**Background**

Schools and hobby clubs teach first steps in programming with a small robot car that follows a black line on the floor. They need an Arduino line-following robot car that arrives assembled and can be programmed at once. Pupils should see how it works, trace its wiring and change it. The maker is a small workshop.

**Goals**

- Follow a black tape line 35 mm wide on a light, level floor, through bends down to 200 mm radius.
- Run at 0.15 to 0.3 m/s on fresh batteries, so that pupils can watch it steer.
- Last a 45-minute lesson on one set of batteries.
- Stop when something stands at its nose.
- One switch must stop the motors, even with a USB cable plugged in.
- Signal wires can be traced by eye and unplugged at the sensors and at the motor driver without soldering.
- Leave places where pupils can bolt on small additions.

**Constraints**

- Yearly volume: 1,000.
- It is stored in a tray 270 x 180 x 130 mm inside, wiring included.
- Mass with batteries: 600 g at most.
- A hand may press on the middle of the chassis with 50 N. The top of the motor driver may take a 20 N knock from the front.
- Use is indoors and dry, in daylight of up to about 500 lux.
- Batteries must be ordinary shop types, changed with no more than a screwdriver.
- The controller must be Arduino-compatible and programmed over USB.
- Moulds must stay simple: two halves and at most one further moving or loose piece. Assembly is by hand with common tools.

# The design

## What the line and the tray ask

The tape is 35 mm wide, so neighbouring line sensors must stand less than 35 mm apart or the tape can hide between them. In a 200 mm bend, a sensor row 122 mm ahead of the axle sees the line 200 - √(200² - 122²) = 42 mm off centre. The row must reach that far.

The tray sets the envelope. The load cases are a 50 N hand on the deck, a 20 N knock on top, and both motors stalled.

## Steering without a steering gear

| Choice | Taken | Alternative and why it loses |
| --- | --- | --- |
| Steering | two driven wheels and a castor | Steered axle: a 150 mm wheelbase needs 37° of lock for a 200 mm bend, plus a servo and linkage |
| Gear ratio | 1:120 | 1:48 gives 2.5 times the speed, about 0.48 m/s, over the limit |
| Supply | four AA for the motors, a 9 V block for the electronics | One 9 V block: the stalled motors' 1.1 A would pull the controller down too |
| Chassis | one flat sheet | Moulded tub: a large mould, and no free choice of holes later |
| Signal wiring | loose jumpers | One printed board: neat, but nothing to trace or unplug |

The wheels are 66 mm in diameter with treads 130 mm apart, which makes the car 156 mm wide. The motors lie ahead of the axle, the AA cells hang under the tail, and the 9 V box and controller sit forward. The centre of mass comes about 15 mm ahead of the axle (estimate). With the roller trailing 63 mm ahead of the axle, the castor carries 15/63, a quarter of the weight.

## Push and speed at each wheel

Moving 0.5 kg at 0.5 m/s² with 5% rolling drag takes 0.5 N, or 0.25 N a wheel. At 33 mm radius that is 0.008 N m. The bought gear motor gives 0.04 N m steadily.

With both stalled, each takes (6 - 1.8) V / (6 + 2 x 0.9) Ω = 0.54 A. At 0.17 N m/A that is 0.09 N m, or 2.7 N at the tread. Grip is about 0.8 x 1.9 N = 1.5 N, so the wheels slip first.

The gear motor turns at 80 rpm free on 6 V. Behind the bridge's 1.8 V drop this becomes 56 rpm, or 0.19 m/s, and a little less under load.

## Carrying a hand's weight

The deck lies directly on the gearboxes and presses on them without the screws. MDF T-brackets on both sides of each gearbox hold it up and in place. They also keep it from tilting, since the wheel pushes up outside it: 21 x 17.5 / 20.3 = 18 N on the inner bracket.

- **Deck:** a wheel pushes up with at most 21 N (next point), 65 mm from the middle, which gives 1,365 N mm. On the band over the gearboxes, 32 mm net of two holes and 3 mm thick (48 mm³), that is 28 MPa. Beside the nut openings and crosses, 21 x 48 = 1,008 N mm meets only 5.8 mm of that band (8.7 mm³): 116 MPa if the sheet ahead and behind gave no help, against about 60 MPa for acrylic. That sheet must therefore carry most of it. The square corners raise the stress locally. Its share and the corner stress must be worked out before release, then tested; if they come near 60 MPa, the openings must shrink and be rounded, or the deck thicken.
- **Motor shaft:** with the castor's roller turned forward, a wheel takes (50 x 66.5 / 87 + 4) / 2 = 21 N, 17 mm outside the bearing. On the flatted section (10.4 mm³) this is 34 MPa, about half of acetal's yield.
- **Castor:** it takes about 17 N when trailing and is rated for 10 kg.

## Seeing the line and the wall

Five reflective sensors stand at 0, ±21 and ±50.5 mm, about 5 mm above the floor. The widest gap is 29.5 mm, less than the tape. The outer pair sees the tape's centre out to 68 mm. A Schmitt inverter squares the signals.

At the nose an infrared pair looks ahead, and a lever microswitch backs it up. The program stops the motors while either answers.

## Two supplies, one switch

The slide switch in the 9 V box feeds the controller. Ahead of a diode, the same switched line turns on the MOSFET in the motor supply. With the switch off, the AA cells are cut, and USB power can't get past the diode to turn them on.

The driver is an L298N, rated 2 A a channel against the motors' 1 A stall. Its legs and terminals are large enough to trace. A MOSFET bridge would waste less voltage; I accept the loss for a circuit that pupils can read. Both motors stalled heat it by 2 x 0.54 x 1.8 = 1.9 W. The sink has about 38 cm² of surface, so at 10 W/m²K it rises some 50 K. In a 20 °C room that is 70 °C, enough to burn a pupil's fingers. A thermal switch glued to the sink's side therefore cuts the AA cells at 55 ± 5 °C, whatever program runs. Even 60 °C bears only a short touch, so the sink needs a guard or a warning mark, which isn't in the model yet.

In normal running the sink takes 2 x 0.24 x 1.8 = 0.86 W and rises 23 K, so the switch stays shut in rooms up to about 27 °C. This is why the fins are 10 mm deep: at 7 mm the sink would have 30 cm² and reach 49 °C in a 20 °C room, too near the 50 °C at which the switch may open. These temperatures are estimates, to be measured on a stalled and on a running car before any goes to a school or club. They leave out the bridge's own supply current, which may add some 0.3 W, or 8 K, so the true room limit may lie near 20 °C. The thermal switch closes again as the sink cools, so a jammed car can start by itself; switch it off before freeing it.

## Pieces and how they are made

| Piece | Material | Process | What it asks of the shape |
| --- | --- | --- | --- |
| Deck | acrylic, 3 mm | laser | flat; all seats are cut through |
| Motor bracket, 4 | MDF, 3 mm | laser | flat tee |
| Rim, 2 | ABS | injection moulding | parts on its widest ring; no slide |
| Tyre, 2 | natural rubber | compression moulding | beads that stretch off a loose core |
| Battery box, lid | ABS | injection moulding | draft; one slide for two windows in the box |
| Heat sink | aluminium 6063-T6 | extruded, sawn, drilled, tapped | constant section |
| Light mask, 2 | EPDM, self-adhesive | die-cut | plain outline |
| Driver, carrier and sensor boards | FR4 | etched, drilled, soldered | holes to the components' pins |

Laser cutting needs no tool for the flat parts. At 2,000 wheels a year, simple moulds are worth making.

Bought parts are the gear motors, castor, AA holder, batteries, switches, Nano controller, electronic components, jumpers, leads, screws, nuts, washers, standoffs, spacers and tie wire.

## Wires over and through the deck

Jumpers arch from the carrier to the driver. Nine more drop through 9 x 4.5 mm slots to the sensor board; each 2.5 mm socket passes singly. Motor leads are laced through deck holes, which take their pull. The 9 V lead is wedged in a tapered slot in its box.

## Building and servicing it

1. Set the inner brackets in the deck. Slide each motor in from the side with its outer bracket, and bolt it.
2. Fit the castor, then the driver, then the AA holder, which blocks the way to the driver's screw heads.
3. Close the 9 V box, stand it on its pegs and tie it down before any jumper crosses it.
4. Fit the carrier with its controller, then the sensor board. Plug in the jumpers.
5. Press on the wheels and insert the cells.

AA cells come out from below without tools. The 9 V block needs the tie wire untwisted, the box lifted from under the jumpers and one screw removed.

## Check against the brief

| Target | Verdict |
| --- | --- |
| 35 mm line, 200 mm bends | sensor reach met (68 mm against 42 mm); running to be tested |
| 0.15 to 0.3 m/s, fresh batteries | about 0.19 m/s before load; to be tested |
| 45 minutes | to be tested; 2 x 0.24 A x 0.75 h = 0.36 Ah from the AA cells, 0.14 Ah from the 0.55 Ah block |
| Stops at an obstacle | to be tested; see below |
| Switch stops the motors, USB in | to be tested; the circuit cuts the AA cells when the switch is off; its diode and MOSFET are in place, but the fuses and the small parts at the MOSFET's gate are not drawn and must be placed before release |
| Traceable, unpluggable signals | met: coloured jumpers on plug-on sockets, nine at the sensor board and six at the driver |
| Places for additions | met: 28 spare holes of 3.5 or 4 mm, at least 14 of them clear above and below, others covered by boards, motors or the AA holder |
| Tray 270 x 180 x 130 mm | met: 241 x 156 mm, about 110 mm high over the jumpers |
| 600 g | met: 500 g |
| 50 N on the chassis | to be tested; 34 MPa in the shafts, and the deck relies on the sheet ahead of and behind its openings, whose share is still to be worked out |
| 20 N knock | to be tested; the sink's two pins alone would take 20 x 24 / (2 x 5.5) = 44 N each, and the chip's legs help |
| Daylight, 500 lux | to be tested |
| Arduino-compatible, over USB | met: a Nano module with a USB-C socket |
| Simple moulds, hand assembly | met: two halves each, plus one slide for the box and one loose core for the tyre; screwdriver, hex key, spanner and soldering iron |
| Shop batteries, screwdriver only | met for the AA cells; to be tested for the 9 V block, whose tie wire must be untwisted by hand |

Weak spots that stay open:

- The infrared pair stands about 4 mm ahead of the bump lever. A flat wall meets it first, so the switch mainly serves low or narrow obstacles. To back the pair up at a wall too, it needs the pair about 9 mm further back.
- The bridge's power stage asks for 4.8 V. Half-used AA cells may fall to about 4.5 V when both motors start, so the program ramps each start. Speed also falls as the cells drain.
- In a room above about 20 °C the thermal switch may open in normal running and stop the car in mid-lesson until the sink has cooled. The cure is a larger sink or a bridge that wastes less.
- The light masks sit off-centre on their sensors; each leaves two soldered leg holes, the peg hole and 0.9 mm of one clip hole open. The other three sensors have none. If daylight upsets the readings, all five must be covered fully.
- The carrier is held along its front edge only, with no room for a finger under its rear; plug in the controller only while the carrier is off the deck, until a support is added under that edge.

design.py (build123d, millimetres) builds the pieces and their assembly, and ends with product, the parts list, where each made piece names the folder of its shop programs. Its other words: bodies: what moves as one, the first standing still; joins: how the copies of a body hold; joints: a tree, each at 0 in the pose drawn; holds_by: the pair that keeps a setting, or hand, or load; flexible: thin and springy; couples: gears, screws, belts and cables; rolls: how it runs on the floor; cables: drawn only; order: each copy with the way it comes from, and how far; show: about six seconds of the product at work; set: formed after fitting; along: threaded on before the wire is fixed; in_place: wound, tied or threaded where it sits; yearly: how many are made in a year; spec: the ratings, loads, sizes and flows of such a product; drives: what moves each axis. Part 1 of 3:

FILE: design.py
"""Two-wheel Arduino line follower. The nose points to -y; the wheel axis runs along x over y = 0."""

import math

from build123d import *


UP = (Align.CENTER, Align.CENTER, Align.MIN)
DOWN = (Align.CENTER, Align.CENTER, Align.MAX)
SIDES = (-1, 1)
GRID = 2.54  # pitch of all headers, sockets and perforations

# M3 hardware
M3, M3_CLEAR, M3_PITCH = 3, 3.2, 0.5
HEAD_D, HEAD_H = 5.6, 2.4  # ISO 7045
HEX_AF, NUT_H, LOCK_NUT_H = 5.5, 2.4, 4  # ISO 4032 and ISO 10511
WASHER_D, WASHER_T = 7, 0.5  # DIN 137
NYLON_L, POST_L, CASTOR_POST_L, SPACER_L = 6, 25, 10, 3

# Wheels
WHEEL_D, TYRE_W, TRACK = 66, 26, 130
AXLE_Z = WHEEL_D / 2
TREAD_DEPTH, CROWN_DROP, SHOULDER, TREAD_BLOCKS = 0.6, 2.8, 11.8, 25
TREAD_L, CHEVRON = 5.4, 2.6  # a block's length round the tyre, and the inner blocks' slant
INNER_ROW, SHOULDER_ROW, CENTRE_RIB = (1.2, 5.4), (7, 11.5), 0.8  # across the tread, from its middle
TYRE_WALL, BEAD_GAP, TYRE_CORNER = 2, 15, 3
RIM_W, SEAT_R, BAND_R, BARREL_R = 22.6, 25.5, 26.6, 24.2  # the raised band keeps the beads apart
BEAD_GRIP, SEAT_DRAFT = 0.6, 0.05  # the beads are stretched onto their seats
SPOKES, SPOKE_ROOT, SPOKE_TIP, SPOKE_Z, SPOKE_T = 5, 10.5, 5.5, 8.3, 2
STAR_R, WINDOW_R, CAP_R, CAP_DEPTH = 10.5, 22, 6.5, 3
HUB_R, HUB_END, SOCKET_DEPTH, SOCKET_PLAY = 4.4, 16.5, 8, 0.1
CRUSH_R, CRUSH_PITCH, CRUSH_GRIP, CRUSH_L = 0.4, 2.2, 0.2, 2  # ribs guide the shaft, which crushes their inner ends only: 40 to 80 N by hand

# TT gear motor. Its shaft is z, its inner side lies on z = 0, its motor at -x. All
GEARBOX_W, GEARBOX_T, GEARBOX_WALL = 22.5, 18.8, 1.2
GEARBOX_NOSE, GEARBOX_TAIL, NECK_END, LUG_X = 11.3, -26.3, -37, 14.3
SHAFT_D, SHAFT_FLAT, SHAFT_OUT = 5.4, 3.7, 9
FIX_X, FIX_PITCH = 20.5, 17.5
MID = GEARBOX_T / 2
CAN_R, CAN_FLAT, CAN_WALL, CAN_FRONT, CAN_BACK, CAP_BACK, BOSS_BACK = 10, 15, 0.5, -24.5, -45, -50, -52
ROTOR_R, ROTOR_X, SPINDLE_D, TAB_X, TAB_Y = 6.4, (-39, -30), 2, -47.5, 4
STRAP_W, STRAP_T, HOOK_X = 5.4, 0.8, -32
FINE_M, LAST_M, SHIFT = 0.4, 0.5, 0.4  # modules, and the pinions' profile shift
MOTOR_Z, CROWN_Z, PINION_Z, WHEEL_Z, OUTPUT_Z = 8, 32, 9, 27, 30  # 32/8 x 27/9 x 27/9 x 30/9 = 120
PIN_D = 1.5
PIN_A = -LAST_M * (PINION_Z + OUTPUT_Z) / 2  # carries the crown gear and the third gear
PIN_B = PIN_A - FINE_M * (PINION_Z + WHEEL_Z) / 2  # carries the second gear
LEVELS = (11.7, 13.3, 15.1, GEARBOX_T - GEARBOX_WALL - 0.1)  # where the spur stages begin and end
CASE_SCREWS = [(7.3, s * 7.3) for s in SIDES]

# Deck
SHEET = 3
DECK_UNDER = AXLE_Z + GEARBOX_W / 2  # it lies on the gearboxes
DECK_TOP = DECK_UNDER + SHEET
DECK_HALF, NOSE_CORNER, NOSE_Y = 50, -118, -127
WING_Y, WING_HALF, WING_BEND, TAIL_Y = 45, 71.5, (54, 65), 74
CROSS_X, CROSS_LONG, CROSS_WIDE = 21, (8.5, 19), (14, 6.5)
WIRE_SLOT_X, WIRE_SLOT_Y, WIRE_SLOT_PITCH, WIRE_SLOT = 40.5, -87.5, 8.7, (9, 4.5)
WING_SLOT_AT, WING_SLOT, WING_SLOT_ANGLE = (48.5, 56), (24, 3.5), 27
TAIL_SLOT_Y, TAIL_SLOT_L, CASTOR_SLOT_L = 65, 56, 51
WINDOW_AT, WINDOW = (31.5, 45), (3.5, 7)
WING_HOLE, LACE_HOLE, MOTOR_HOLE = (45, 49), (32.5, 17), (45, -41)  # the motor leads' way
SUPPLY_HOLE, TIE_HOLE = (0, 12), (0, -0.5)
ARC_SLOT_AT, ARC_SLOT_R, ARC_SLOT_SPAN = (-31.5, -48), 7, (105, 90)  # it runs in under the battery box; start and sweep
ARC_SLOT_W = 2.2  # the narrowest that a laser cuts cleanly in this sheet
SPARE_HOLES = {  # diameter: places on the +x side, mirrored
    3: [(59.5, 57.5), (51.5, 62), (43.5, 65), (10, 70)],
    3.5: [(40.5, 35.5), (36, 29), (24, 22), (24, 41), (32.5, 0), (10.5, -0.5)],
    4: [(45, -46.5), (45, -57), (37.5, -63), (45, -71.5), (45, -109.5), (18.5, -104.5), (26.5, -115), (6.5, -119)],
}

# Motor brackets
GEARBOX_OUT = 47.5
GEARBOX_IN = GEARBOX_OUT - GEARBOX_T
BRACKET_HEAD, BRACKET_LEG, BRACKET_FOOT, SLOT_PLAY = (17, 7), 10, 4.5, 0.3
BRACKET_SLOT = M3_CLEAR + 0.8  # long holes let the gearbox be pushed up against the deck
NUT_POCKET = (10, 14)  # room in the deck for the upper motor nut's way onto its screw, and for an open spanner

# Castor, one inch
CASTOR_Y, CASTOR_HOLES, CASTOR_PLATE, CASTOR_T = -75, (30, 24), (38, 32), 1.2
CASTOR_TOP = DECK_UNDER - CASTOR_POST_L
ROLLER_D, ROLLER_W, TRAIL, CASTOR_AXLE = 25, 13, 12, 4
RACE_R, RACE_Z, BALL_RING, BALL_D, BALLS, KING_PIN = 12, -4.8, 9, 3, 16, 5
ROLLER_Z = ROLLER_D / 2 - CASTOR_TOP

# AA holder under the tail, for IEC LR6 cells
HOLDER_Y, HOLDER, HOLDER_FLOOR, HOLDER_END, HOLDER_SCREW_X = 47.5, (62.5, 58, 15), 2, 1.5, 25
HOLDER_BASE = DECK_UNDER - SPACER_L
CELL_D, CELL_L, CELL_PIP, CELL_BAY, CELL_PITCH, CRADLE_LIP = 14.3, 50.3, (5.1, 1.2), 14.6, 15, 2.8
CELL_Z = HOLDER_FLOOR + CELL_D / 2
CELL_TIP = HOLDER[1] / 2 - HOLDER_END - 0.9  # where a cell's plus meets its contact
CELL_ROWS = [((k - 1.5) * CELL_PITCH, -1 if k % 2 else 1) for k in range(4)]  # x, and the way that plus points
HOLDER_LEAD_HOLE = 1.8  # the two leads leave through the end wall, behind the outer cells' contacts

# Battery box, for an IEC 6LR61 block
BOX_L, BOX_W, BOX_H, BOX_WALL, BOX_R, BOX_DRAFT = 68, 30, 19.8, 1.4, 2, 0.6
BOX_X, BOX_Y = -1, -(FIX_X + BRACKET_HEAD[0] / 2 + BOX_W / 2 + 0.2)
LID_T, LIP_T, LIP_H, LIP_PLAY, BED_H, ROOT_R = 1.4, 1.2, 2, 0.2, 0.7, 0.35
BOX_Z = DECK_TOP + LID_T
FUNNEL_X, FUNNEL, FUNNEL_FLOOR, FUNNEL_DEPTH = 27.5, (10.5, 14), (5, 9), 2.6
LID_SCREW, LID_SCREW_D, LID_SCREW_L, LID_PILOT = (27, -9.7), 2.2, 8, 1.7
BOSS_Z, WELL_R, WELL_WALL = 11, 3.5, 0.95  # the lid's screw sits in a well that reaches up to the boss
LUG_W, TONGUE, TONGUE_PITCH, TONGUE_Z, TONGUE_PLAY = 20, (1.2, 5, 1), 11, 0.1, 0.1  # the lid's two tongues slide into windows at the box's far end
PEG_X, PEG_D, PEG_H, PEG_HOLE = 20, 3, 2.5, 3.5  # two pegs under the lid stand in the deck
LEAD_D, LEAD_SLOT_Y, LEAD_SLOT = 1.7, 9.5, (1.7, 6)  # the twin lead is wedged into this tapered slot, which takes its pull
BLOCK_W, BLOCK_T, BLOCK_CASE, BLOCK_TALL, BLOCK_CLIPPED, BLOCK_PITCH = 26.5, 17.5, 46.2, 48.5, 51.7, 12.7
BLOCK_X, BAY_L = BOX_R - BOX_L / 2, BLOCK_CLIPPED + 0.8  # the block's foot lies 0.6 from the end wall; the bay takes a thicker clip too
SLIDE_BODY, SLIDE_LEVER, SLIDE_TRAVEL = (4.4, 8.6, 4.5), (1.5, 2, 4), 2
SLIDE_Z = BOX_H - FUNNEL_DEPTH - BOX_WALL - SLIDE_BODY[2]
SEAT_WALL, SEAT_PLAY, STAKE = 1, 0.1, (3, 2, 0.8)  # the switch's seat, and the two heads that are melted over its back
TIE_D, TIE_X = 1.2, 1

# Driver board; places are from its middle
BOARD_T = 1.6
DRIVER_Y, DRIVER, DRIVER_HOLES = 36, 43, 37
DRIVER_Z = DECK_TOP + SPACER_L  # on plain spacers: each nut is held still, and its screw is driven from below
DRIVER_TOP = DRIVER_Z + BOARD_T
SINK_Y, SINK_W, SINK_H, SINK_BASE, SINK_BOSS, SINK_FIN, SINK_CHEEK = 15, 23, 24, 2, 3.2, 10, 6
THERMAL, THERMAL_AT, THERMAL_Z, THERMAL_LEAD_D = (3.5, 7.6, 20), (SINK_W / 2, -2), 3.5, 0.8  # thermal switch on the sink's side, clear of the board's nut
MOSFET_AT, MOSFET = (-16.5, 6.5), (6.6, 6.1, 2.3)  # DPAK
FIN_X, FIN_ROOT, FIN_TIP, SINK_CHANNEL = (2.8, 6.9), 1.5, 1, 20.6  # the channel takes a Multiwatt 15 at its widest, 20.2
SINK_PINS, SINK_PIN_D, SINK_KNURL, SINK_PIN_SEAT = [(s * 10.3, SINK_BASE / 2) for s in SIDES], 1, 1.1, 4  # solder pins take knocks off the chip's legs
CHIP_W, CHIP_T, CHIP_TAB, CHIP_Z, CHIP_HOLE_Z = 20, 4.5, 1.6, (3.5, 14.2, 21), 18.2  # Multiwatt 15
CHIP_ROWS = (9.66, 4.58)  # odd and even legs, ahead of the tab's back
CHIP_LEGS = [((k - 7) * GRID / 2, -CHIP_ROWS[k % 2]) for k in range(15)]
TERMINAL_PITCH, TERMINAL_FRONT, TERMINAL_BACK, TERMINAL_H, TERMINAL_WIRE_Z = 5, 4, 3.6, 10, 3.3
SUPPLY_TERMINAL, MOTOR_TERMINAL, CONTROL_HEADER, TERMINAL_HOLE = (-7.7, -16), (17.5, -6), (7.6, -17), 1.3  # the front nuts' corners pass both
CONTROL_WAYS, LINK_AT = 6, (-9.7, -9.4)
SPARE_PINS = [(CONTROL_HEADER[0] + s * (CONTROL_WAYS - 1) * GRID / 2, CONTROL_HEADER[1] - GRID) for s in SIDES]
CAPACITORS, CAPACITOR_D, CAPACITOR_H, CAPACITOR_SEAT = [(-6.5, -2.6), (7.5, -9.6)], 8, 10.2, 1.8  # 220 uF 35 V
DRIVER_MOUNTS = [(a * DRIVER_HOLES / 2, b * DRIVER_HOLES / 2) for a in SIDES for b in SIDES]
PIN, PIN_HOLE, PIN_TAIL, BAR_H, PIN_OUT = 0.64, 1, 3, 2.54, 6
PLUG_W, PLUG_H = 2.5, 14

# Carrier and controller; places are from the controller's middle
NANO_AT, NANO, NANO_PINS, NANO_ROW = (-9.4, -106.5), (43.2, 17.8), 15, 3 * GRID
CARRIER_X, CARRIER, CARRIER_HOLE_IN = 1.4, (51.4, 32), 3
PLUG_ROW = NANO_ROW + 2 * GRID
CARRIER_HOLES = [(CARRIER_X + s * (CARRIER[0] / 2 - CARRIER_HOLE_IN), -PLUG_ROW) for s in SIDES]
FRONT_PLUGS, REAR_PLUGS = range(3, 15), (1, 3, 5, 6)  # columns of the grid; the controller's first pin is in column 0
LEAD_PADS = [(0, 0), (0, -1)]  # column and row of the 9 V lead's plus and minus
DIODE_AT, DIODE = (-12.5, 0), (4.3, 2.6, 2.2)  # SMA, under the controller
CARRIER_Z = DECK_TOP + NYLON_L
CARRIER_TOP = CARRIER_Z + BOARD_T
SOCKET_H, SOCKET_LEG = 8.5, (0.6, 0.3, 2)
NANO_Z = CARRIER_TOP + SOCKET_H + BAR_H

# Sensor board; places are from the middle of its rear edge
POST_X, POST_Y, POST_IN = 36.5, -117.5, 3
SENSOR_Y, SENSOR_T = POST_Y + POST_IN, 1.2
SENSOR_TOP = DECK_UNDER - POST_L - NYLON_L
SENSOR_Z = SENSOR_TOP - SENSOR_T
SENSOR_HALF, SENSOR_BAR, SENSOR_NOSE = 61.5, 16, 34
SENSOR_EDGE = [(SENSOR_HALF, 0), (SENSOR_HALF, -SENSOR_BAR), (21, -SENSOR_BAR), (12, -25.5), (12, -30), (9, -SENSOR_NOSE)]
END_HOLES, END_HOLE_D = [(s * 57, y) for s in SIDES for y in (-3, -13)], 3.8
END_PADS, END_PAD_PITCH = (59.8, -SENSOR_BAR / 2), 3.1
EYES = [(50.5, -8), (21, -8), (0, -22.7), (-21, -8), (-50.5, -8)]  # S1 to S5
EYE, EYE_LEGS, EYE_CLIPS, EYE_CLIP_D = (5.8, 10.2, 7), (GRID, 5.5), 3.8, 2.5  # Vishay TCRT5000
EYE_KEY = (2.45, 4.65)  # hole for the holder's polarising peg
LOGIC_AT, LOGIC, LOGIC_SPAN, LOGIC_LEG = (0, -11.5), (3.9, 8.65, 1.5), 6, (0.4, 0.2)  # SOIC-14
SENSOR_HEADER, SENSOR_WAYS = (0, -1.5), 9
TRIMMER_AT, TRIMMER_LEGS = (-36.5, -11), [(-2.5, 2.5), (0, -2.5), (2.5, 2.5)]  # RM-065
TRIMMER_ROTOR, TRIMMER_TURN = (0, 0.4, 3.4), 210
LAMP_AT, LAMP_REACH, LAMP_RISE = (7.6, -27.3), 17.5, 5.5
MASK_AT, MASK, MASK_R, MASK_T = (16, -10), (14.5, 7), 0.5, 0.5
BUMP_CASE, BUMP_FOOT, BUMP_BASE, BUMP_LEG = (12.8, 6.5, 5.8), 1.5, 2.7, (0.5, 3.5, 1.2)
BUMP_CLIP, BUMP_BARB = (3.4, 2.3, 0.5), (1.2, 0.9)  # the case clips over the base on both sides
BUMP_HINGE, BUMP_REACH, BUMP_LIFT, BUMP_TRAVEL, PLUNGER_X = (-5.4, 5.3), 14, 20, 17, -2.3
BUMP_AT = (0, SENSOR_Y - SENSOR_NOSE - BUMP_FOOT, SENSOR_TOP + BUMP_LEG[2] / 2)

WIRE_D = 1.5


def mirrored(places):
    """Each place, and its twin across the middle."""
    return [(s * x, y) for x, y in places for s in SIDES]


def corners(across, along):
    return [(a * across / 2, b * along / 2) for a in SIDES for b in SIDES]


def row(count, pitch=GRID):
    """Even places about zero."""
    return [(k - (count - 1) / 2) * pitch for k in range(count)]


def column_x(column):
    return (column - (NANO_PINS - 1) / 2) * GRID


def perforations():
    """Column and row of the carrier's holes: the controller's two rows, a row for plugs beside each, and the lead's pads."""
    rows = ((round(NANO_ROW / GRID), 0), (round(PLUG_ROW / GRID), 1))
    return [(c, s * r) for r, first in rows for s in SIDES for c in range(first, NANO_PINS)] + LEAD_PADS


# ---------------------------------------------------------------- made pieces


def make_deck():
    with BuildPart() as deck:
        with BuildSketch():
            with BuildLine():
                ThreePointArc((-DECK_HALF, NOSE_CORNER), (0, NOSE_Y), (DECK_HALF, NOSE_CORNER))
                tail = ThreePointArc((-WING_BEND[0], WING_BEND[1]), (0, TAIL_Y), WING_BEND)
                for s, end in zip(SIDES, (0, 1)):
                    Polyline((s * DECK_HALF, NOSE_CORNER), (s * DECK_HALF, WING_Y), (s * WING_HALF, WING_Y), (s * WING_HALF, WING_Y + 3))
                    TangentArc(tail @ end, (s * WING_HALF, WING_Y + 3), tangent=(tail % end) * s)
            outline = make_face()
            fillet([v for v in outline.vertices() if abs(v.Y - NOSE_CORNER) < 0.1 or abs(v.X) > WING_HALF - 0.1 and v.Y < WING_Y + 1], 1.5)
        extrude(amount=SHEET)
        with BuildSketch():  # seats of the motor brackets
            with Locations(*mirrored([(GEARBOX_OUT + SHEET / 2, -FIX_X), (GEARBOX_IN - SHEET / 2, -FIX_X)])):
                Rectangle(SHEET + SLOT_PLAY, BRACKET_LEG + SLOT_PLAY)
            with Locations(*mirrored([(GEARBOX_IN - SHEET - NUT_POCKET[0] / 2, -FIX_X)])):
                Rectangle(*NUT_POCKET)
        extrude(amount=SHEET, mode=Mode.SUBTRACT)
        with BuildSketch():  # openings and slots
            with Locations(*mirrored([(CROSS_X, 0)])):
                Rectangle(*CROSS_LONG)
                Rectangle(*CROSS_WIDE)
            with Locations(*mirrored([(WIRE_SLOT_X, WIRE_SLOT_Y + y) for y in row(3, WIRE_SLOT_PITCH)])):
                Rectangle(*WIRE_SLOT)
            with Locations(*mirrored([WINDOW_AT])):
                Rectangle(*WINDOW)
            for s in SIDES:
                with Locations((s * WING_SLOT_AT[0], WING_SLOT_AT[1])):
                    Rectangle(*WING_SLOT, rotation=-s * WING_SLOT_ANGLE)
            with Locations((0, TAIL_SLOT_Y)):
                Rectangle(TAIL_SLOT_L, M3_CLEAR)
            with Locations((0, CASTOR_Y + CASTOR_HOLES[1] / 2)):  # takes the castor's rear screws and the tie wire
                Rectangle(CASTOR_SLOT_L, M3_CLEAR)
            with BuildLine(mode=Mode.PRIVATE) as arc:
                CenterArc(ARC_SLOT_AT, ARC_SLOT_R, *ARC_SLOT_SPAN)
            trace(arc.edges(), ARC_SLOT_W)
        extrude(amount=SHEET, mode=Mode.SUBTRACT)
        with Locations(*mirrored([(POST_X, POST_Y), (HOLDER_SCREW_X, HOLDER_Y), (CASTOR_HOLES[0] / 2, CASTOR_Y - CASTOR_HOLES[1] / 2)]), *DRIVER_SCREWS, *CARRIER_POSTS):
            Hole(M3_CLEAR / 2)
        with Locations(*mirrored([WING_HOLE, MOTOR_HOLE]), SUPPLY_HOLE):
            Hole(2)
        with Locations(*mirrored([LACE_HOLE]), TIE_HOLE):
            Hole(2.25)
        with Locations(*mirrored([(PEG_X, BOX_Y)])):
            Hole(PEG_HOLE / 2)
        for d, places in SPARE_HOLES.items():
            with Locations(*mirrored(places)):
                Hole(d / 2)
    return deck.part


def make_motor_bracket():
    """The origin is under the head, which rests on the deck."""
    axle = AXLE_Z - DECK_TOP
    with BuildPart() as bracket:
        with BuildSketch() as tee:
            Rectangle(*BRACKET_HEAD, align=(Align.CENTER, Align.MIN))
            Rectangle(BRACKET_LEG, FIX_PITCH / 2 + BRACKET_FOOT - axle, align=(Align.CENTER, Align.MAX))
            chamfer(tee.vertices().group_by(Axis.Y)[0], 1)  # leads the leg into its slot
            with Locations(*[(0, axle + y) for y in row(2, FIX_PITCH)]):
                SlotOverall(BRACKET_SLOT, M3_CLEAR, rotation=90, mode=Mode.SUBTRACT)
        extrude(amount=SHEET)
    return bracket.part


def shaft_section(more=0):
    """The TT gear motor's shaft, with its two flats."""
    with BuildSketch() as section:
        Circle((SHAFT_D + more) / 2)
        Rectangle(SHAFT_FLAT + more, 2 * SHAFT_D, mode=Mode.INTERSECT)
    return section.sketch


def make_rim():
    """The axis is z; the spokes lie outboard, at +z."""
    half, band, face = RIM_W / 2, BEAD_GAP / 2, SPOKE_Z + SPOKE_T
    cap, crush, guide = face - CAP_DEPTH, 2 * CRUSH_R - CRUSH_GRIP, CRUSH_R - CRUSH_GRIP / 2 - 0.02
    with BuildPart() as rim:
        with BuildSketch(Plane.XZ) as barrel:  # with the bead seats and the outer lip
            Polygon((BARREL_R + 0.3, -half), (SEAT_R - SEAT_DRAFT, -half), (SEAT_R, -band), (BAND_R - 0.6, -band), (BAND_R - 0.2, 0.8 - band), (BAND_R, 0), (BAND_R - 0.2, band - 0.8),
                    (BAND_R - 0.6, band), (SEAT_R, band), (SEAT_R - SEAT_DRAFT, half), (BARREL_R - 0.6, half), (WINDOW_R + 0.6, face), (WINDOW_R, face), (WINDOW_R, SPOKE_Z),
                    (BARREL_R - 0.3, SPOKE_Z), (BARREL_R, 0.6 - half), align=None)
            fillet(barrel.vertices().sort_by_distance((BARREL_R, SPOKE_Z))[0], 0.8)
        revolve(axis=Axis.Z)
        with BuildSketch(Plane.XY.offset(SPOKE_Z)) as star:
            Circle(STAR_R)
            with PolarLocations(0, SPOKES):
                Polygon((CAP_R, -SPOKE_ROOT / 2), (WINDOW_R + 0.3, -SPOKE_TIP / 2), (WINDOW_R + 0.3, SPOKE_TIP / 2), (CAP_R, SPOKE_ROOT / 2), align=None)
            fillet([v for v in star.vertices() if math.hypot(v.X, v.Y) < STAR_R + 0.1], 2)
        extrude(amount=SPOKE_T)
        with BuildSketch(Plane.XZ) as hub:  # under the sunken centre
            Polygon((0, -HUB_END), (HUB_R - 0.2, -HUB_END), (HUB_R + 0.1, cap - SPOKE_T), (CAP_R + 0.6, cap - SPOKE_T), (CAP_R + 1.6, SPOKE_Z), (0, SPOKE_Z), align=None)
            fillet(hub.vertices().sort_by_distance((HUB_R, cap - SPOKE_T))[0], 1)
        revolve(axis=Axis.Z)
        with Locations((0, 0, cap)):
            Cone(CAP_R - 1.2, CAP_R, CAP_DEPTH, align=UP, mode=Mode.SUBTRACT)
        for k in range(SPOKES):  # a rib behind each spoke
            with BuildSketch(Plane.XY.offset(SPOKE_Z).rotated((0, 0, k * 360 / SPOKES))):
                with Locations(((CAP_R - 0.5 + BARREL_R + 0.3) / 2, 0)):
                    Rectangle(BARREL_R + 0.8 - CAP_R, 1.3)
            extrude(amount=-2.5)
        with Locations((0, 0, face)), PolarLocations(15.5, SPOKES):  # dimples
            Cone(0.6, 1, 0.4, align=DOWN, mode=Mode.SUBTRACT)
        with BuildSketch(Plane.XY.offset(SOCKET_DEPTH - HUB_END)):  # socket for the TT shaft, 5.4 with flats 3.7 apart
            add(shaft_section(SOCKET_PLAY))
        extrude(amount=-SOCKET_DEPTH, taper=-0.5, mode=Mode.SUBTRACT)
        with Locations((0, 0, -HUB_END)), Locations(*corners(SHAFT_FLAT + crush, CRUSH_PITCH), *[(0, y) for y in row(2, SHAFT_D + crush)]):
            Cylinder(guide, SOCKET_DEPTH, align=UP)
            with Locations((0, 0, SOCKET_DEPTH - CRUSH_L)):
                Cylinder(CRUSH_R, CRUSH_L, align=UP)
                Cone(guide, CRUSH_R, 0.5, align=DOWN)
        with Locations((0, 0, -HUB_END)):
            Cone(SHAFT_D / 2 + 0.4, SHAFT_FLAT / 2 - 0.3, 1, align=UP, mode=Mode.SUBTRACT)  # lead-in
        with Locations((0, 0, SOCKET_DEPTH - HUB_END)):
            Cone(1.7, 1.5, HUB_END - SOCKET_DEPTH + cap - SPOKE_T, align=UP, mode=Mode.SUBTRACT)  # cores the hub out
    return rim.part


def crown_r(z):
    """The carcass's radius at z from its middle."""
    return AXLE_Z - TREAD_DEPTH - CROWN_DROP * (z / SHOULDER) ** 2


def tread_pitch():
    """One pitch of the tread: two chevron blocks and two shoulder blocks."""
    with BuildPart() as tread:
        with BuildSketch(Plane.YZ.offset(SEAT_R)):
            for s in SIDES:
                a, b = (s * z for z in INNER_ROW)
                Polygon(*[(-TREAD_L / 2, a), (TREAD_L / 2, a), (TREAD_L / 2 + CHEVRON, b), (CHEVRON - TREAD_L / 2, b)][::s], align=None)
                with Locations((CHEVRON + 1, s * sum(SHOULDER_ROW) / 2)):
                    Rectangle(TREAD_L, SHOULDER_ROW[1] - SHOULDER_ROW[0])
        extrude(amount=AXLE_Z - SEAT_R + 1)
        with BuildSketch(Plane.XZ.rotated((0, 0, -30))):  # the blocks follow the crown
            across = [s * z for s in SIDES for z in (0.5, (INNER_ROW[1] + SHOULDER_ROW[0]) / 2, SHOULDER)[::s]]
            Polygon(*[(crown_r(z) + TREAD_DEPTH, z) for z in across], *[(crown_r(z) - TREAD_DEPTH, z) for z in reversed(across)], align=None)
        revolve(axis=Axis.Z, revolution_arc=60, mode=Mode.INTERSECT)
    return tread.part


def make_tyre():
    """The axis is z."""
    bead, gap, seat_end = SEAT_R - BEAD_GRIP, BEAD_GAP / 2, RIM_W / 2 + 0.2
    shoulder, inside = crown_r(SHOULDER), crown_r(gap) - TYRE_WALL
    pitch = tread_pitch()
    with BuildPart() as tyre:
        with BuildSketch(Plane.XZ):
            with BuildLine():
                ThreePointArc((shoulder, -SHOULDER), (crown_r(0), 0), (shoulder, SHOULDER))
                ThreePointArc((inside, -gap), (crown_r(0) - TYRE_WALL, 0), (inside, gap))
                for s in SIDES:
                    ThreePointArc((shoulder, s * SHOULDER), ((bead + shoulder) / 2, s * TYRE_W / 2), (bead, s * seat_end))
                    Polyline((bead, s * seat_end), (bead, s * gap), (inside, s * gap))
            carcass = make_face()
            fillet([v for v in carcass.vertices() if abs(v.X - inside) < 0.01], TYRE_CORNER)
            with Locations((crown_r(0), 0)):  # centre rib, on the mould's parting
                Rectangle(2 * TREAD_DEPTH, CENTRE_RIB)
        revolve(axis=Axis.Z)
        with PolarLocations(0, TREAD_BLOCKS):
            add(pitch)
    return tyre.part


def funnel(more=0):
    """The switch's recess in the box's top; with more, the wall behind it."""
    with BuildPart() as recess:
        for size, z in ((FUNNEL_FLOOR, BOX_H - FUNNEL_DEPTH - more), (FUNNEL, BOX_H - more)):
            with BuildSketch(Plane.XY.offset(z)):
                with Locations((FUNNEL_X, 0)):
                    Rectangle(size[0] + more, size[1] + more)
        loft()
    return recess.part


def box_outside():
    recess = funnel()
    with BuildPart() as outside:
        with BuildSketch():
            RectangleRounded(BOX_L, BOX_W, BOX_R + 0.5)
        extrude(amount=BOX_H, taper=BOX_DRAFT)
        fillet(outside.edges().group_by(Axis.Z)[-1], BOX_R)
        add(recess, mode=Mode.SUBTRACT)
    return outside.part


def tongue_windows():
    """The ways of the lid's tongues through the box's far end."""
    with BuildPart() as windows:
        with Locations(*[(-BOX_L / 2, y, TONGUE_Z) for y in row(2, TONGUE_PITCH)]):
            Box(3 * BOX_WALL, TONGUE[1] + 2 * LIP_PLAY, TONGUE[2] + 2 * TONGUE_PLAY)
    return windows.part


def battery_box(staked):
    """Its mouth lies on z = 0 and faces down. As moulded, the switch's two stakes stand straight."""
    outside, behind_switch, windows, roof = box_outside(), funnel(BOX_WALL), tongue_windows(), BOX_H - BOX_WALL
    seat = [size + 2 * SEAT_PLAY for size in SLIDE_BODY[:2]]
    stake = STAKE if staked else (STAKE[0], SEAT_WALL, STAKE[1] * STAKE[2] / SEAT_WALL)
    with BuildPart() as room:
        with BuildSketch():
            RectangleRounded(BOX_L - 2 * BOX_WALL, BOX_W - 2 * BOX_WALL, BOX_R + 0.5 - BOX_WALL)
        extrude(amount=roof, taper=BOX_DRAFT)
        fillet(room.edges().group_by(Axis.Z)[-1], BOX_R - BOX_WALL)
        with BuildSketch(Plane.XY.offset(SLIDE_Z)):  # seat of the switch
            with Locations((FUNNEL_X, 0)):
                Rectangle(seat[0] + 2 * SEAT_WALL, seat[1] + 2 * SEAT_WALL)
        extrude(amount=SLIDE_BODY[2] + 1, taper=-BOX_DRAFT, mode=Mode.SUBTRACT)
        with BuildSketch(Plane.XY.offset(SLIDE_Z)):
            with Locations((FUNNEL_X, 0)):
                Rectangle(*seat)
        extrude(amount=SLIDE_BODY[2] + 1, taper=BOX_DRAFT)
        add(behind_switch, mode=Mode.SUBTRACT)
        with BuildSketch(Plane.XY.offset(BOX_H)):  # ribs that stop the battery's clip
            with Locations(*[(BLOCK_X + BAY_L, s * (BOX_W / 2 - 2.5)) for s in SIDES]):
                Rectangle(1.3, 5, align=(Align.MIN, Align.CENTER))
        extrude(amount=5 - BOX_H, taper=BOX_DRAFT, mode=Mode.SUBTRACT)
        with Locations((*LID_SCREW, BOSS_Z)):  # boss for the lid's screw
            Cone(LID_SCREW_D, LID_SCREW_D + 0.1, roof - BOSS_Z, align=UP, mode=Mode.SUBTRACT)
    with BuildPart() as box:
        add(outside)
        add(room.part, mode=Mode.SUBTRACT)
        with Locations(*[(FUNNEL_X, s * (seat[1] / 2 + SEAT_WALL - stake[1] / 2), SLIDE_Z) for s in SIDES]):
            Box(*stake, align=DOWN)
        with Locations((-BOX_L / 2, 0)):  # the far wall reaches down through the lid
            Box(BOX_WALL, LUG_W, LID_T, align=(Align.MIN, Align.CENTER, Align.MAX))
        add(windows, mode=Mode.SUBTRACT)
        with Locations((*LID_SCREW, BOSS_Z)):
            Cylinder(LID_PILOT / 2, roof - BOSS_Z, align=UP, mode=Mode.SUBTRACT)
        with Locations((FUNNEL_X, 0, BOX_H - FUNNEL_DEPTH)):  # slot for the slider
            Box(SLIDE_LEVER[0] + 1, SLIDE_LEVER[1] + SLIDE_TRAVEL + 1, BOX_WALL, align=DOWN, mode=Mode.SUBTRACT)
        with BuildSketch(Plane.YZ.offset(BOX_L / 2 - 2 * BOX_WALL)):  # the lead leaves here
            with Locations((LEAD_SLOT_Y, 0)):
                Trapezoid(*LEAD_SLOT, 88, align=(Align.CENTER, Align.MIN))
        extrude(amount=3 * BOX_WALL, mode=Mode.SUBTRACT)
    return box.part


def make_battery_box():
    return battery_box(staked=True)


def make_battery_lid():
    """Its inner face lies on z = 0. It is laid on flat and slid home towards -x."""
    wall = BOX_WALL - BOX_L / 2
    with BuildPart() as lid:
        with BuildSketch():
            RectangleRounded(BOX_L, BOX_W, BOX_R + 0.5)
        extrude(amount=-LID_T, taper=2)
        with BuildSketch(Plane.YZ.offset(LID_SCREW[0])):  # this lip and the screw's well locate the near end in the box's mouth
            with Locations((BOX_W / 2 - BOX_WALL - LIP_PLAY - LIP_T / 2, 0)):
                Trapezoid(LIP_T, LIP_H, 80, 88, align=(Align.CENTER, Align.MIN))
        extrude(amount=3, both=True)
        with Locations(*[(BLOCK_X + BLOCK_CASE / 2 + 1, y, 0) for y in row(2, 14)]):  # the battery lies on these
            Box(BLOCK_CASE - 8, LIP_T, BED_H, align=UP)
        with Locations(LID_SCREW):
            Cone(WELL_R, WELL_R - 0.2, BOSS_Z, align=UP)
        floor = lid.faces().filter_by(Plane.XY).sort_by(Axis.Z)[1]
        fillet([edge for root in floor.inner_wires() for edge in root.edges()], ROOT_R)
        with Locations((wall + TONGUE_PLAY, 0)):  # notch for the box's far wall
            Box(2 * BOX_WALL, LUG_W + 2 * LIP_PLAY, LID_T, align=(Align.MAX, Align.CENTER, Align.MAX), mode=Mode.SUBTRACT)
        with BuildSketch(*[Plane.XZ.offset(y) for y in row(2, TONGUE_PITCH)]):
            with Locations((wall - TONGUE[0], TONGUE_Z)):
                tongue = Rectangle(TONGUE[0] + 3, TONGUE[2], align=(Align.MIN, Align.CENTER))
            chamfer(tongue.vertices().group_by(Axis.X)[0], 0.25)
        extrude(amount=TONGUE[1] / 2, both=True)
        with Locations(*[(s * PEG_X - BOX_X, 0, -LID_T) for s in SIDES]):
            Cone(PEG_D / 2 - 0.1, PEG_D / 2, PEG_H, align=DOWN)
        chamfer(lid.edges().group_by(Axis.Z)[0], 0.5)
        with Locations(LID_SCREW):
            Hole(LID_SCREW_D / 2 + 0.1)
        with Locations((*LID_SCREW, -LID_T)):
            Cone(WELL_R - WELL_WALL, WELL_R - WELL_WALL - 0.2, BOSS_Z, align=UP, mode=Mode.SUBTRACT)
    return lid.part


def sink_outline():
    """The extruded section; the chip's face lies on y = 0 and the fins point to +y."""
    half, tip = SINK_W / 2, SINK_BASE + SINK_FIN
    inner, outer = FIN_X
    side = [(SINK_CHANNEL / 2, 0), (half - FIN_TIP, -SINK_CHEEK), (half, -SINK_CHEEK), (half, tip), (half - FIN_TIP, tip), (half - FIN_ROOT, SINK_BASE),
            (outer + FIN_ROOT / 2, SINK_BASE), (outer + FIN_TIP / 2, tip), (outer - FIN_TIP / 2, tip), (outer - FIN_ROOT / 2, SINK_BASE),
            (inner + FIN_ROOT / 2, SINK_BASE), (inner + FIN_TIP / 2, tip), (inner - FIN_TIP / 2, tip), (inner - FIN_ROOT / 2, SINK_BOSS)]
    return side + [(-x, y) for x, y in reversed(side)]


def make_heat_sink():
    with BuildPart() as sink:
        with BuildSketch():
            Polygon(*sink_outline(), align=None)
        extrude(amount=SINK_H)
        with Locations(Location((0, 0, CHIP_HOLE_Z), (90, 0, 0))):
            Hole(M3 / 2)  # tapped M3
        with Locations(*SINK_PINS):
            Cylinder(SINK_PIN_D / 2, SINK_PIN_SEAT + 1, align=UP, mode=Mode.SUBTRACT)
    return sink.part


def make_light_mask():
    with BuildPart() as mask:
        with BuildSketch():
            RectangleRounded(*MASK, MASK_R)
        extrude(amount=MASK_T)
    return mask.part


def make_driver_board():
    with BuildPart() as board:
        Box(DRIVER, DRIVER, BOARD_T, align=UP)
        with Locations(*DRIVER_MOUNTS):
            Hole(M3_CLEAR / 2)
        with Locations(*[(x, SINK_Y + y) for x, y in CHIP_LEGS], *[(CONTROL_HEADER[0] + x, CONTROL_HEADER[1]) for x in row(CONTROL_WAYS)],
                       *SPARE_PINS, *[(LINK_AT[0] + x, LINK_AT[1]) for x in row(2)],
                       *[(THERMAL_AT[0] + THERMAL[0] / 2, SINK_Y + THERMAL_AT[1] + y) for y in row(2)]):
            Hole(PIN_HOLE / 2)
        with Locations(*[(SUPPLY_TERMINAL[0] + x, SUPPLY_TERMINAL[1]) for x in row(3, TERMINAL_PITCH)], *mirrored([(MOTOR_TERMINAL[0], MOTOR_TERMINAL[1] + y) for y in row(2, TERMINAL_PITCH)])):
            Hole(TERMINAL_HOLE / 2)
        with Locations(*[(x, SINK_Y + y) for x, y in SINK_PINS]):
            Hole(TERMINAL_HOLE / 2)
    return board.part


def make_carrier_board():
    with BuildPart() as board:
        with BuildSketch():
            with Locations((CARRIER_X, 0)):
                Rectangle(*CARRIER)
            with Locations(*CARRIER_HOLES):
                Circle(M3_CLEAR / 2, mode=Mode.SUBTRACT)
            with Locations(*[(column_x(c), r * GRID) for c, r in perforations()]):
                Circle(PIN_HOLE / 2, mode=Mode.SUBTRACT)
        extrude(amount=BOARD_T)
    return board.part


def sensor_outline():
    return [(-x, y) for x, y in SENSOR_EDGE] + SENSOR_EDGE[::-1]


def make_sensor_board():
    with BuildPart() as board:
        with BuildSketch():
            Polygon(*sensor_outline(), align=None)
        extrude(amount=SENSOR_T)
        with Locations(*mirrored([(POST_X, -POST_IN)])):
            Hole(M3_CLEAR / 2)
        with Locations(*END_HOLES):
            Hole(END_HOLE_D / 2)
        with Locations(*EYES):
            with GridLocations(EYE_CLIPS, 1, 2, 1):
                Hole(EYE_CLIP_D / 2)
            with GridLocations(*EYE_LEGS, 2, 2):
                Hole(PIN_HOLE / 2)
            with Locations(EYE_KEY):
                Hole(PIN_HOLE / 2)
        with Locations(*[(x, SENSOR_HEADER[1]) for x in row(SENSOR_WAYS)], *[(TRIMMER_AT[0] + x, TRIMMER_AT[1] + y) for x, y in TRIMMER_LEGS],
                       *mirrored([(LAMP_AT[0] + x, LAMP_AT[1]) for x in row(2)] + [(END_PADS[0], END_PADS[1] + y) for y in row(2, END_PAD_PITCH)])):
            Hole(PIN_HOLE / 2)
    return board.part


# ---------------------------------------------------------------- bought: the gear motor


def gear_outline(module, teeth, shift, turn=0):
    """Involute teeth of 20 degrees with a little backlash; the first points to +x."""
    pressure = math.radians(20)
    pitch = module * teeth / 2
    base, root, tip = pitch * math.cos(pressure), pitch + module * (shift - 1.25), pitch + module * (shift + 0.9)
    involute = lambda angle: math.tan(angle) - angle
    half = lambda r: (math.pi / 2 + 2 * shift * math.tan(pressure) - 0.15) / teeth + involute(pressure) - involute(math.acos(min(1, base / r)))
    radii = [root + (tip - root) * f for f in (0, 0.4, 0.7, 1)]
    flank = [(r, -half(r)) for r in radii] + [(r, half(r)) for r in reversed(radii)]
    starts = [math.radians(turn + k * 360 / teeth) for k in range(teeth)]
    return [(r * math.cos(start + a), r * math.sin(start + a)) for start in starts for r, a in flank]


def can_section(more=0):
    """The flat-sided can of a 130-size motor."""
    with BuildSketch() as section:
        Circle(CAN_R + more)
        Rectangle(3 * CAN_R, CAN_FLAT + 2 * more, mode=Mode.INTERSECT)
    return section.sketch


def across_motor(x):
    return Plane.YZ.offset(x).shift_origin((x, 0, MID))


def gearbox_shell(side):
    """The inner (-1) or the outer (1) half of the gearbox."""
    length, middle = GEARBOX_NOSE - GEARBOX_TAIL, (GEARBOX_NOSE + GEARBOX_TAIL) / 2
    fixings = [(-FIX_X, y) for y in row(2, FIX_PITCH)]
    with BuildPart() as shell:
        with Locations((middle, 0)):
            Box(length, GEARBOX_W, GEARBOX_T, align=UP)
        fillet(shell.edges().filter_by(Axis.Z).group_by(Axis.X)[-1], 5)
        with BuildSketch(across_motor(GEARBOX_TAIL)):  # neck round the motor
            add(can_section(GEARBOX_WALL))
            with Locations(*[(s * GEARBOX_W / 2, 0) for s in SIDES]):
                Rectangle(2 * STRAP_T, GEARBOX_T, mode=Mode.SUBTRACT)
        extrude(amount=NECK_END - GEARBOX_TAIL)
        with Locations((HOOK_X, 0, MID)):  # hooks for the strap
            Box(2, GEARBOX_W, 3)
        with BuildSketch(across_motor(CAN_FRONT)):
            add(can_section(0.02))
        extrude(amount=NECK_END - CAN_FRONT, mode=Mode.SUBTRACT)
        with BuildSketch(across_motor(CAN_FRONT)):
            Circle(3.05)
        extrude(amount=2 * GEARBOX_WALL, mode=Mode.SUBTRACT)
        with BuildSketch(Plane.XY.offset(GEARBOX_WALL)):  # room for the gears
            with Locations(((CAN_FRONT + GEARBOX_NOSE) / 2, 0)):
                room = Rectangle(GEARBOX_NOSE - CAN_FRONT - 2 * GEARBOX_WALL, GEARBOX_W - 2 * GEARBOX_WALL)
            fillet(room.vertices().group_by(Axis.X)[-1], 5 - GEARBOX_WALL)
            with Locations(*fixings):
                Circle(2.3, mode=Mode.SUBTRACT)
            with Locations(*CASE_SCREWS):
                Circle(1.9, mode=Mode.SUBTRACT)
        extrude(amount=GEARBOX_T - 2 * GEARBOX_WALL, mode=Mode.SUBTRACT)
        with Locations((PIN_A, 0, GEARBOX_WALL)):  # the crown gear runs on this boss
            Cylinder(2, 4.4, align=UP)
        with Locations((0, 0, GEARBOX_WALL)):  # the shaft's inner bearing
            Cylinder(SHAFT_D / 2 + 1, 2, align=UP)
        with Locations((0, 0, GEARBOX_T)):  # ring round the shaft
            Cylinder(4.5, 0.4, align=UP)
        with Locations((-11, 0, 0)):  # locating peg
            Cylinder(2, 2, align=DOWN)
        with BuildSketch(Plane.XY.offset(MID - 3)):  # front lug
            with Locations((LUG_X - 1, 0)):
                SlotOverall(7.4, 5.4)
            with Locations((LUG_X, 0)):
                Circle(M3 / 2, mode=Mode.SUBTRACT)
        extrude(amount=3)
        Hole(SHAFT_D / 2 + 0.05)
        with Locations(*fixings):
            Hole(M3_CLEAR / 2 - 0.05)
        with Locations((PIN_A, 0, GEARBOX_WALL)):
            Cylinder(PIN_D / 2, GEARBOX_T - GEARBOX_WALL - 0.3, align=UP, mode=Mode.SUBTRACT)
        with Locations((PIN_B, 0, MID)):
            Cylinder(PIN_D / 2, MID - 0.3, align=UP, mode=Mode.SUBTRACT)
        with Locations(*[Location(place, (180, 0, 0)) for place in CASE_SCREWS]):
            CounterBoreHole(0.8, 1.5, 1.1, depth=14)
        split(bisect_by=Plane.XY.offset(MID), keep=Keep.TOP if side > 0 else Keep.BOTTOM)
    return shell.part


def make_gearbox_inner_shell():
    return gearbox_shell(-1)


def make_gearbox_outer_shell():
    return gearbox_shell(1)


def make_gearbox_pins():
    """Two gear pins, and the two screws that shut the shells."""
    end = GEARBOX_T - 0.3
    with BuildPart() as pins:
        with Locations((PIN_A, 0, end)):
            Cylinder(PIN_D / 2, end - GEARBOX_WALL, align=DOWN)
        with Locations((PIN_B, 0, end)):
            Cylinder(PIN_D / 2, end - LEVELS[0] + 0.1, align=DOWN)
        with Locations(*[(x, y, 1.1) for x, y in CASE_SCREWS]):
            Cylinder(1.4, 1, align=DOWN)
            Cylinder(0.8, 12, align=UP)
    return pins.part


def make_crown_gear():
    pitch = FINE_M * CROWN_Z / 2
    datum = MID - FINE_M * (MOTOR_Z / 2 + SHIFT)
    floor = datum - 1.25 * FINE_M
    with BuildPart() as crown:
        with Locations((0, 0, floor)):
            Cylinder(pitch + 0.4, 1.4, align=DOWN)
        with BuildSketch(Plane.XY.offset(floor)):
            with PolarLocations(pitch - 0.1, CROWN_Z, start_angle=180 / CROWN_Z):
                Rectangle(1, 0.4)
        extrude(amount=0.7)
        with BuildSketch(Plane.XY.offset(floor)):
            Polygon(*gear_outline(FINE_M, PINION_Z, SHIFT), align=None)
        extrude(amount=LEVELS[1] - 0.05 - floor)
        Hole(PIN_D / 2 + 0.04)
    return crown.part


def compound_gear(level, module):
    """A wheel with the next stage's pinion on top of it."""
    low, step, high = LEVELS[level : level + 3]
    with BuildPart() as gear:
        with BuildSketch(Plane.XY.offset(low + 0.05)):
            Polygon(*gear_outline(FINE_M, WHEEL_Z, -SHIFT), align=None)
        extrude(amount=step - low - 0.2)
        with BuildSketch(Plane.XY.offset(step - 0.15)):
            Polygon(*gear_outline(module, PINION_Z, SHIFT), align=None)
        extrude(amount=high - step + 0.1)
        with Locations((0, 0, high)):
            Hole(PIN_D / 2 + 0.04)
    return gear.part


def make_second_gear():
    return compound_gear(0, FINE_M)


def make_third_gear():
    return compound_gear(1, LAST_M)


def make_output_shaft():
    with BuildPart() as shaft:
        with BuildSketch(Plane.XY.offset(-SHAFT_OUT)):
            add(shaft_section())
        extrude(amount=GEARBOX_T + 2 * SHAFT_OUT)
        Cylinder(SHAFT_D / 2, GEARBOX_T + 0.4, align=UP)  # round in its bearings
        with Locations((0, 0, GEARBOX_WALL + 2.1)):  # collar against the inner bearing
            Cylinder(SHAFT_D / 2 + 0.6, 1, align=UP)
        with BuildSketch(Plane.XY.offset(LEVELS[2] + 0.1)):
            Polygon(*gear_outline(LAST_M, OUTPUT_Z, -SHIFT, 180 / OUTPUT_Z), align=None)
        extrude(amount=LEVELS[3] - LEVELS[2] - 0.1)
        with Locations((0, 0, GEARBOX_T + SHAFT_OUT), (0, 0, -SHAFT_OUT)):
            Cylinder(0.9, 14, mode=Mode.SUBTRACT)
    return shaft.part


def make_motor_can():
    with BuildPart() as can:
        extrude(across_motor(CAN_BACK) * can_section(), CAN_FRONT - CAN_BACK)
        with BuildSketch(across_motor(CAN_FRONT)):
            Circle(3)
        extrude(amount=1.5)
        extrude(across_motor(CAN_BACK) * can_section(-CAN_WALL), CAN_FRONT - CAN_BACK - CAN_WALL, mode=Mode.SUBTRACT)
        with BuildSketch(across_motor(CAN_FRONT)):
            Circle(2.5)
        extrude(amount=2, both=True, mode=Mode.SUBTRACT)
    return can.part


def make_motor_magnets():
    with BuildPart() as magnets:
        with BuildSketch(across_motor(ROTOR_X[0] - 1.5)):
            add(can_section(-CAN_WALL))
            Circle(ROTOR_R + 0.4, mode=Mode.SUBTRACT)
            Rectangle(7, CAN_FLAT, mode=Mode.SUBTRACT)
        extrude(amount=ROTOR_X[1] - ROTOR_X[0] + 3)
    return magnets.part


def make_motor_cap():
    with BuildPart() as cap:
        extrude(across_motor(CAP_BACK) * can_section(), CAN_BACK - CAP_BACK)
        with BuildSketch(across_motor(BOSS_BACK)):
            Circle(5)
        extrude(amount=CAP_BACK - BOSS_BACK)
        extrude(across_motor(CAP_BACK + 1) * can_section(-1.2), CAN_BACK - CAP_BACK - 1, mode=Mode.SUBTRACT)
        with BuildSketch(across_motor(CAP_BACK + 1)):
            Circle(2.5)
        extrude(amount=-2.5, mode=Mode.SUBTRACT)
        with Locations(*[(TAB_X, s * TAB_Y, MID) for s in SIDES]):
            Box(2, 0.3, CAN_FLAT, align=UP, mode=Mode.SUBTRACT)
    return cap.part


def make_motor_bushes():
    with BuildPart() as bushes:
        for x in (CAN_FRONT - CAN_WALL, CAP_BACK - 1):
            with BuildSketch(across_motor(x)):
                Circle(2.5)
                Circle(SPINDLE_D / 2 + 0.02, mode=Mode.SUBTRACT)
            extrude(amount=2)
    return bushes.part


def make_motor_brushes():
    """Two leaves on the commutator, whose ends are the solder tabs."""
    with BuildPart() as brushes:
        for s in SIDES:
            with Locations((TAB_X, s * TAB_Y, MID + 3)):
                Box(2, 0.3, CAN_FLAT / 2 - 1, align=UP)
            with Locations((TAB_X, s * (TAB_Y + 2) / 2, MID + 3)):
                Box(2, TAB_Y - 1.7, 0.3)
            with Locations((TAB_X, s * 2, MID + 3)):
                Box(2, 0.3, 4.5, align=DOWN)
    return brushes.part


def make_armature():
    """The spindle with its three-pole lamination stack."""
    with BuildPart() as armature:
        with BuildSketch(across_motor(BOSS_BACK + 0.7)):
            Circle(SPINDLE_D / 2)
        extrude(amount=PIN_A - 5 - BOSS_BACK - 0.7)
        with BuildSketch(across_motor(ROTOR_X[0])):
            Circle(ROTOR_R)
            Circle(ROTOR_R - 1, mode=Mode.SUBTRACT)
            with PolarLocations(ROTOR_R, 3, start_angle=60):
                Rectangle(3, 1.6, mode=Mode.SUBTRACT)
            Circle(1.9)
            with PolarLocations(ROTOR_R / 2, 3):
                Rectangle(ROTOR_R - 1, 1.6)
        extrude(amount=ROTOR_X[1] - ROTOR_X[0])
        with BuildSketch(across_motor(CAN_FRONT - CAN_WALL - 0.1)):  # thrust collar
            Circle(1.8)
        extrude(amount=-1)
    return armature.part


def make_windings():
    """Three coils and the commutator."""
    with BuildPart() as windings:
        with BuildSketch(across_motor(ROTOR_X[0] - 2)):
            with PolarLocations(3.4, 3):
                Rectangle(2.8, 4.6)
        extrude(amount=ROTOR_X[1] - ROTOR_X[0] + 4)
        with BuildSketch(across_motor(ROTOR_X[0])):
            with PolarLocations(3.4, 3):
                Rectangle(2.8, 1.6)
        extrude(amount=ROTOR_X[1] - ROTOR_X[0], mode=Mode.SUBTRACT)
        with BuildSketch(across_motor(CAP_BACK + 1.1)):
            Circle(1.85)
            Circle(SPINDLE_D / 2, mode=Mode.SUBTRACT)
        extrude(amount=6)
    return windings.part


def make_motor_pinion():
    with BuildPart() as pinion:
        with BuildSketch(across_motor(PIN_A - 5)):
            Polygon(*gear_outline(FINE_M, MOTOR_Z, SHIFT), align=None)
            Circle(SPINDLE_D / 2, mode=Mode.SUBTRACT)
        extrude(amount=-4)
    return pinion.part

def make_motor_strap():
    length = HOOK_X + 3 - BOSS_BACK
    with BuildPart() as strap:
        with BuildSketch(Plane.XY.offset(MID - STRAP_W / 2)):
            with Locations((HOOK_X + 3, 0)):
                outer = Rectangle(length + STRAP_T, GEARBOX_W, align=(Align.MAX, Align.CENTER))
            fillet(outer.vertices().group_by(Axis.X)[0], 3)
        extrude(amount=STRAP_W)
        with BuildSketch(Plane.XY.offset(MID - STRAP_W / 2)):
            with Locations((HOOK_X + 3, 0)):
                inner = Rectangle(length, GEARBOX_W - 2 * STRAP_T, align=(Align.MAX, Align.CENTER))
            fillet(inner.vertices().group_by(Axis.X)[0], 3 - STRAP_T)
        extrude(amount=STRAP_W, mode=Mode.SUBTRACT)
        with Locations((HOOK_X, 0, MID)):
            Box(2.2, GEARBOX_W, 3.2, mode=Mode.SUBTRACT)
    return strap.part


# ---------------------------------------------------------------- bought: castor, cells and switches


def ball_track():
    with BuildPart() as track:
        with Locations((0, 0, RACE_Z)):
            Torus(BALL_RING, BALL_D / 2 + 0.03)
    return track.part


def make_castor_plate():
    track = ball_track()
    with BuildPart() as plate:
        with BuildSketch():
            RectangleRounded(*CASTOR_PLATE, 4)
            with Locations(*corners(*CASTOR_HOLES)):
                Circle(1.7, mode=Mode.SUBTRACT)
        extrude(amount=-CASTOR_T)
        with Locations((0, 0, -CASTOR_T)):  # dished upper race
            Cone(RACE_R - 0.5, RACE_R + 1, -RACE_Z - CASTOR_T - 0.4, align=DOWN)
        Cone(6, RACE_R, 2.4, align=DOWN, mode=Mode.SUBTRACT)
        add(track, mode=Mode.SUBTRACT)
        with Locations((0, 0, -2.4)):  # king pin, riveted at both ends
            Cylinder(KING_PIN / 2 + 1.5, 1, align=UP)
            Cylinder(KING_PIN / 2, -RACE_Z + 0.3, align=DOWN)
        with Locations((0, 0, RACE_Z - 2.7)):
            Cone(KING_PIN / 2, KING_PIN / 2 + 1.5, 1, align=DOWN)
    return plate.part


def make_castor_balls():
    with BuildPart() as balls:
        with Locations((0, 0, RACE_Z)), PolarLocations(BALL_RING, BALLS):
            Sphere(BALL_D / 2)
    return balls.part


def make_castor_fork():
    track, top, inside = ball_track(), RACE_Z - 0.4, ROLLER_W + 1
    with BuildPart() as fork:
        with BuildSketch(Plane.YZ.offset(-inside / 2 - CASTOR_T)):  # legs
            Polygon((-9, top - 1), (-8, top - 4), (TRAIL - 3.3, ROLLER_Z - 3), (TRAIL + 4.3, ROLLER_Z + 1.3), (9, top - 1), align=None)
            with Locations((TRAIL, ROLLER_Z)):
                Circle(4.5)
        extrude(amount=inside + 2 * CASTOR_T)
        Box(inside, 100, 100, mode=Mode.SUBTRACT)
        with Locations((0, 0, top)):  # crown, the lower race
            Cylinder(RACE_R, 2.2, align=DOWN)
        add(track, mode=Mode.SUBTRACT)
        Hole(KING_PIN / 2 + 0.1)
        with Locations(Location((0, TRAIL, ROLLER_Z), (0, 90, 0))):  # riveted axle
            Cylinder(CASTOR_AXLE / 2, inside)
        for s in SIDES:
            with Locations(Location((s * (inside / 2 + CASTOR_T), TRAIL, ROLLER_Z), (0, s * 90, 0))):
                Cone(3.7, 2, 1.3, align=UP)
    return fork.part


def make_castor_roller():
    with BuildPart() as roller:
        Cylinder(ROLLER_D / 2, ROLLER_W)
        fillet(roller.edges().filter_by(GeomType.CIRCLE), 2.5)
        Cylinder(4, ROLLER_W + 0.6)
        Hole(CASTOR_AXLE / 2 + 0.1)
    return roller.part


def make_cell_holder():
    """Its back lies on z = 0, the cells along y."""
    width, length, high = HOLDER
    with BuildPart() as tray:
        Box(width, length, high, align=UP)
        fillet(tray.edges().filter_by(Axis.Z), 1)
        with Locations((0, 0, HOLDER_FLOOR)):
            Box(3 * CELL_PITCH + CELL_BAY, length - 2 * HOLDER_END, high, align=UP, mode=Mode.SUBTRACT)
        with Locations(*[(x, 0, HOLDER_FLOOR) for x in row(3, CELL_PITCH)]):  # ribs part the cells
            Box(CELL_PITCH - CELL_BAY, length - 2 * HOLDER_END, CELL_Z, align=UP)
        with BuildSketch(*[Plane.XZ.offset(s * (length / 4 + 3)) for s in SIDES]):  # two cradles reach past the cells' middles and keep them in
            Rectangle(4 * CELL_PITCH, CELL_Z + CRADLE_LIP, align=(Align.CENTER, Align.MIN))
            with Locations(*[(x, CELL_Z) for x, way in CELL_ROWS]):
                Circle(CELL_BAY / 2, mode=Mode.SUBTRACT)
        extrude(amount=0.8, both=True)
        with Locations((0, 0, CELL_Z)):  # room for fingers
            Box(width, length / 2, high, align=UP, mode=Mode.SUBTRACT)
        with Locations(*[(s * HOLDER_SCREW_X, 0, HOLDER_FLOOR) for s in SIDES]):
            CounterSinkHole(M3_CLEAR / 2, 1.12 * M3, counter_sink_angle=90)
        with BuildSketch(Plane.XZ.offset(-length / 2)):
            with Locations(*[(x, CELL_Z) for x, way in (CELL_ROWS[0], CELL_ROWS[-1])]):
                Circle(HOLDER_LEAD_HOLE / 2)
        extrude(amount=HOLDER_END, mode=Mode.SUBTRACT)
    return tray.part


def make_cell_contacts():
    wall = HOLDER[1] / 2 - HOLDER_END
    free = wall - 0.5 + CELL_TIP - CELL_L + 1  # a spring's free length: it is drawn into its cell
    with BuildPart() as spring:
        with BuildSketch(Plane.XZ):
            Polygon((3.9, -0.2), (4.5, -0.2), (2.6, free), (2, free), align=None)
        revolve(axis=Axis.Z)
    with BuildPart() as contacts:
        for x, way in CELL_ROWS:
            with Locations(*[(x, s * (wall - 0.2), CELL_Z) for s in SIDES]):
                Box(11, 0.4, 10)
            with Locations(Location((x, way * CELL_TIP, CELL_Z), (-90 * way, 0, 0))):
                Cylinder(2.2, wall - CELL_TIP, align=UP)
            with Locations(Location((x, -way * (wall - 0.5), CELL_Z), (-90 * way, 0, 0))):
                add(spring.part)
        for x, s in zip(row(3, CELL_PITCH), (-1, 1, -1)):  # links that put the cells in series
            with Locations((x, s * (wall - 0.2), CELL_Z + 3.5)):
                Box(CELL_PITCH - 10, 0.4, 2)
    return contacts.part


def make_aa_cell():
    """Its minus lies on z = 0."""
    with BuildPart() as cell:
        Cylinder(CELL_D / 2, CELL_L - CELL_PIP[1], align=UP)
        chamfer(cell.edges().filter_by(GeomType.CIRCLE), 0.4)
        Cylinder(CELL_PIP[0] / 2, CELL_L, align=UP)
    return cell.part


def make_battery():
    with BuildPart() as battery:
        Box(BLOCK_W, BLOCK_T, BLOCK_CASE, align=UP)
        fillet(battery.edges().filter_by(Axis.Z), 2.2)
        for s, d in zip(SIDES, (8.6, 5.8)):  # minus and plus
            with Locations((s * BLOCK_PITCH / 2, 0, BLOCK_CASE)):
                Cylinder(d / 2, BLOCK_TALL - BLOCK_CASE, align=UP)
    return battery.part


def make_battery_clip():
    with BuildPart() as clip:
        with BuildSketch(Plane.XY.offset(BLOCK_CASE)):
            RectangleRounded(26, 13, 4)
        extrude(amount=BLOCK_CLIPPED - BLOCK_CASE)
        for s, d in zip(SIDES, (8.6, 5.8)):
            with Locations((s * BLOCK_PITCH / 2, 0, BLOCK_CASE)):
                Cylinder(d / 2, BLOCK_TALL - BLOCK_CASE, align=UP, mode=Mode.SUBTRACT)
    return clip.part


def make_power_switch():
    with BuildPart() as body:
        Box(*SLIDE_BODY, align=UP)
        with Locations((0, 0, SLIDE_BODY[2])):
            Box(SLIDE_LEVER[0] + 0.2, SLIDE_LEVER[1] + SLIDE_TRAVEL + 0.2, 1, align=DOWN, mode=Mode.SUBTRACT)
        with GridLocations(1, 2, 1, 3):
            Box(0.4, 0.6, 3.2, align=DOWN)
    return body.part


def make_power_slider():
    with BuildPart() as slider:
        with Locations((0, -SLIDE_TRAVEL / 2, SLIDE_BODY[2] - 0.95)):
            Box(*SLIDE_LEVER[:2], SLIDE_LEVER[2] + 0.95, align=UP)
    return slider.part
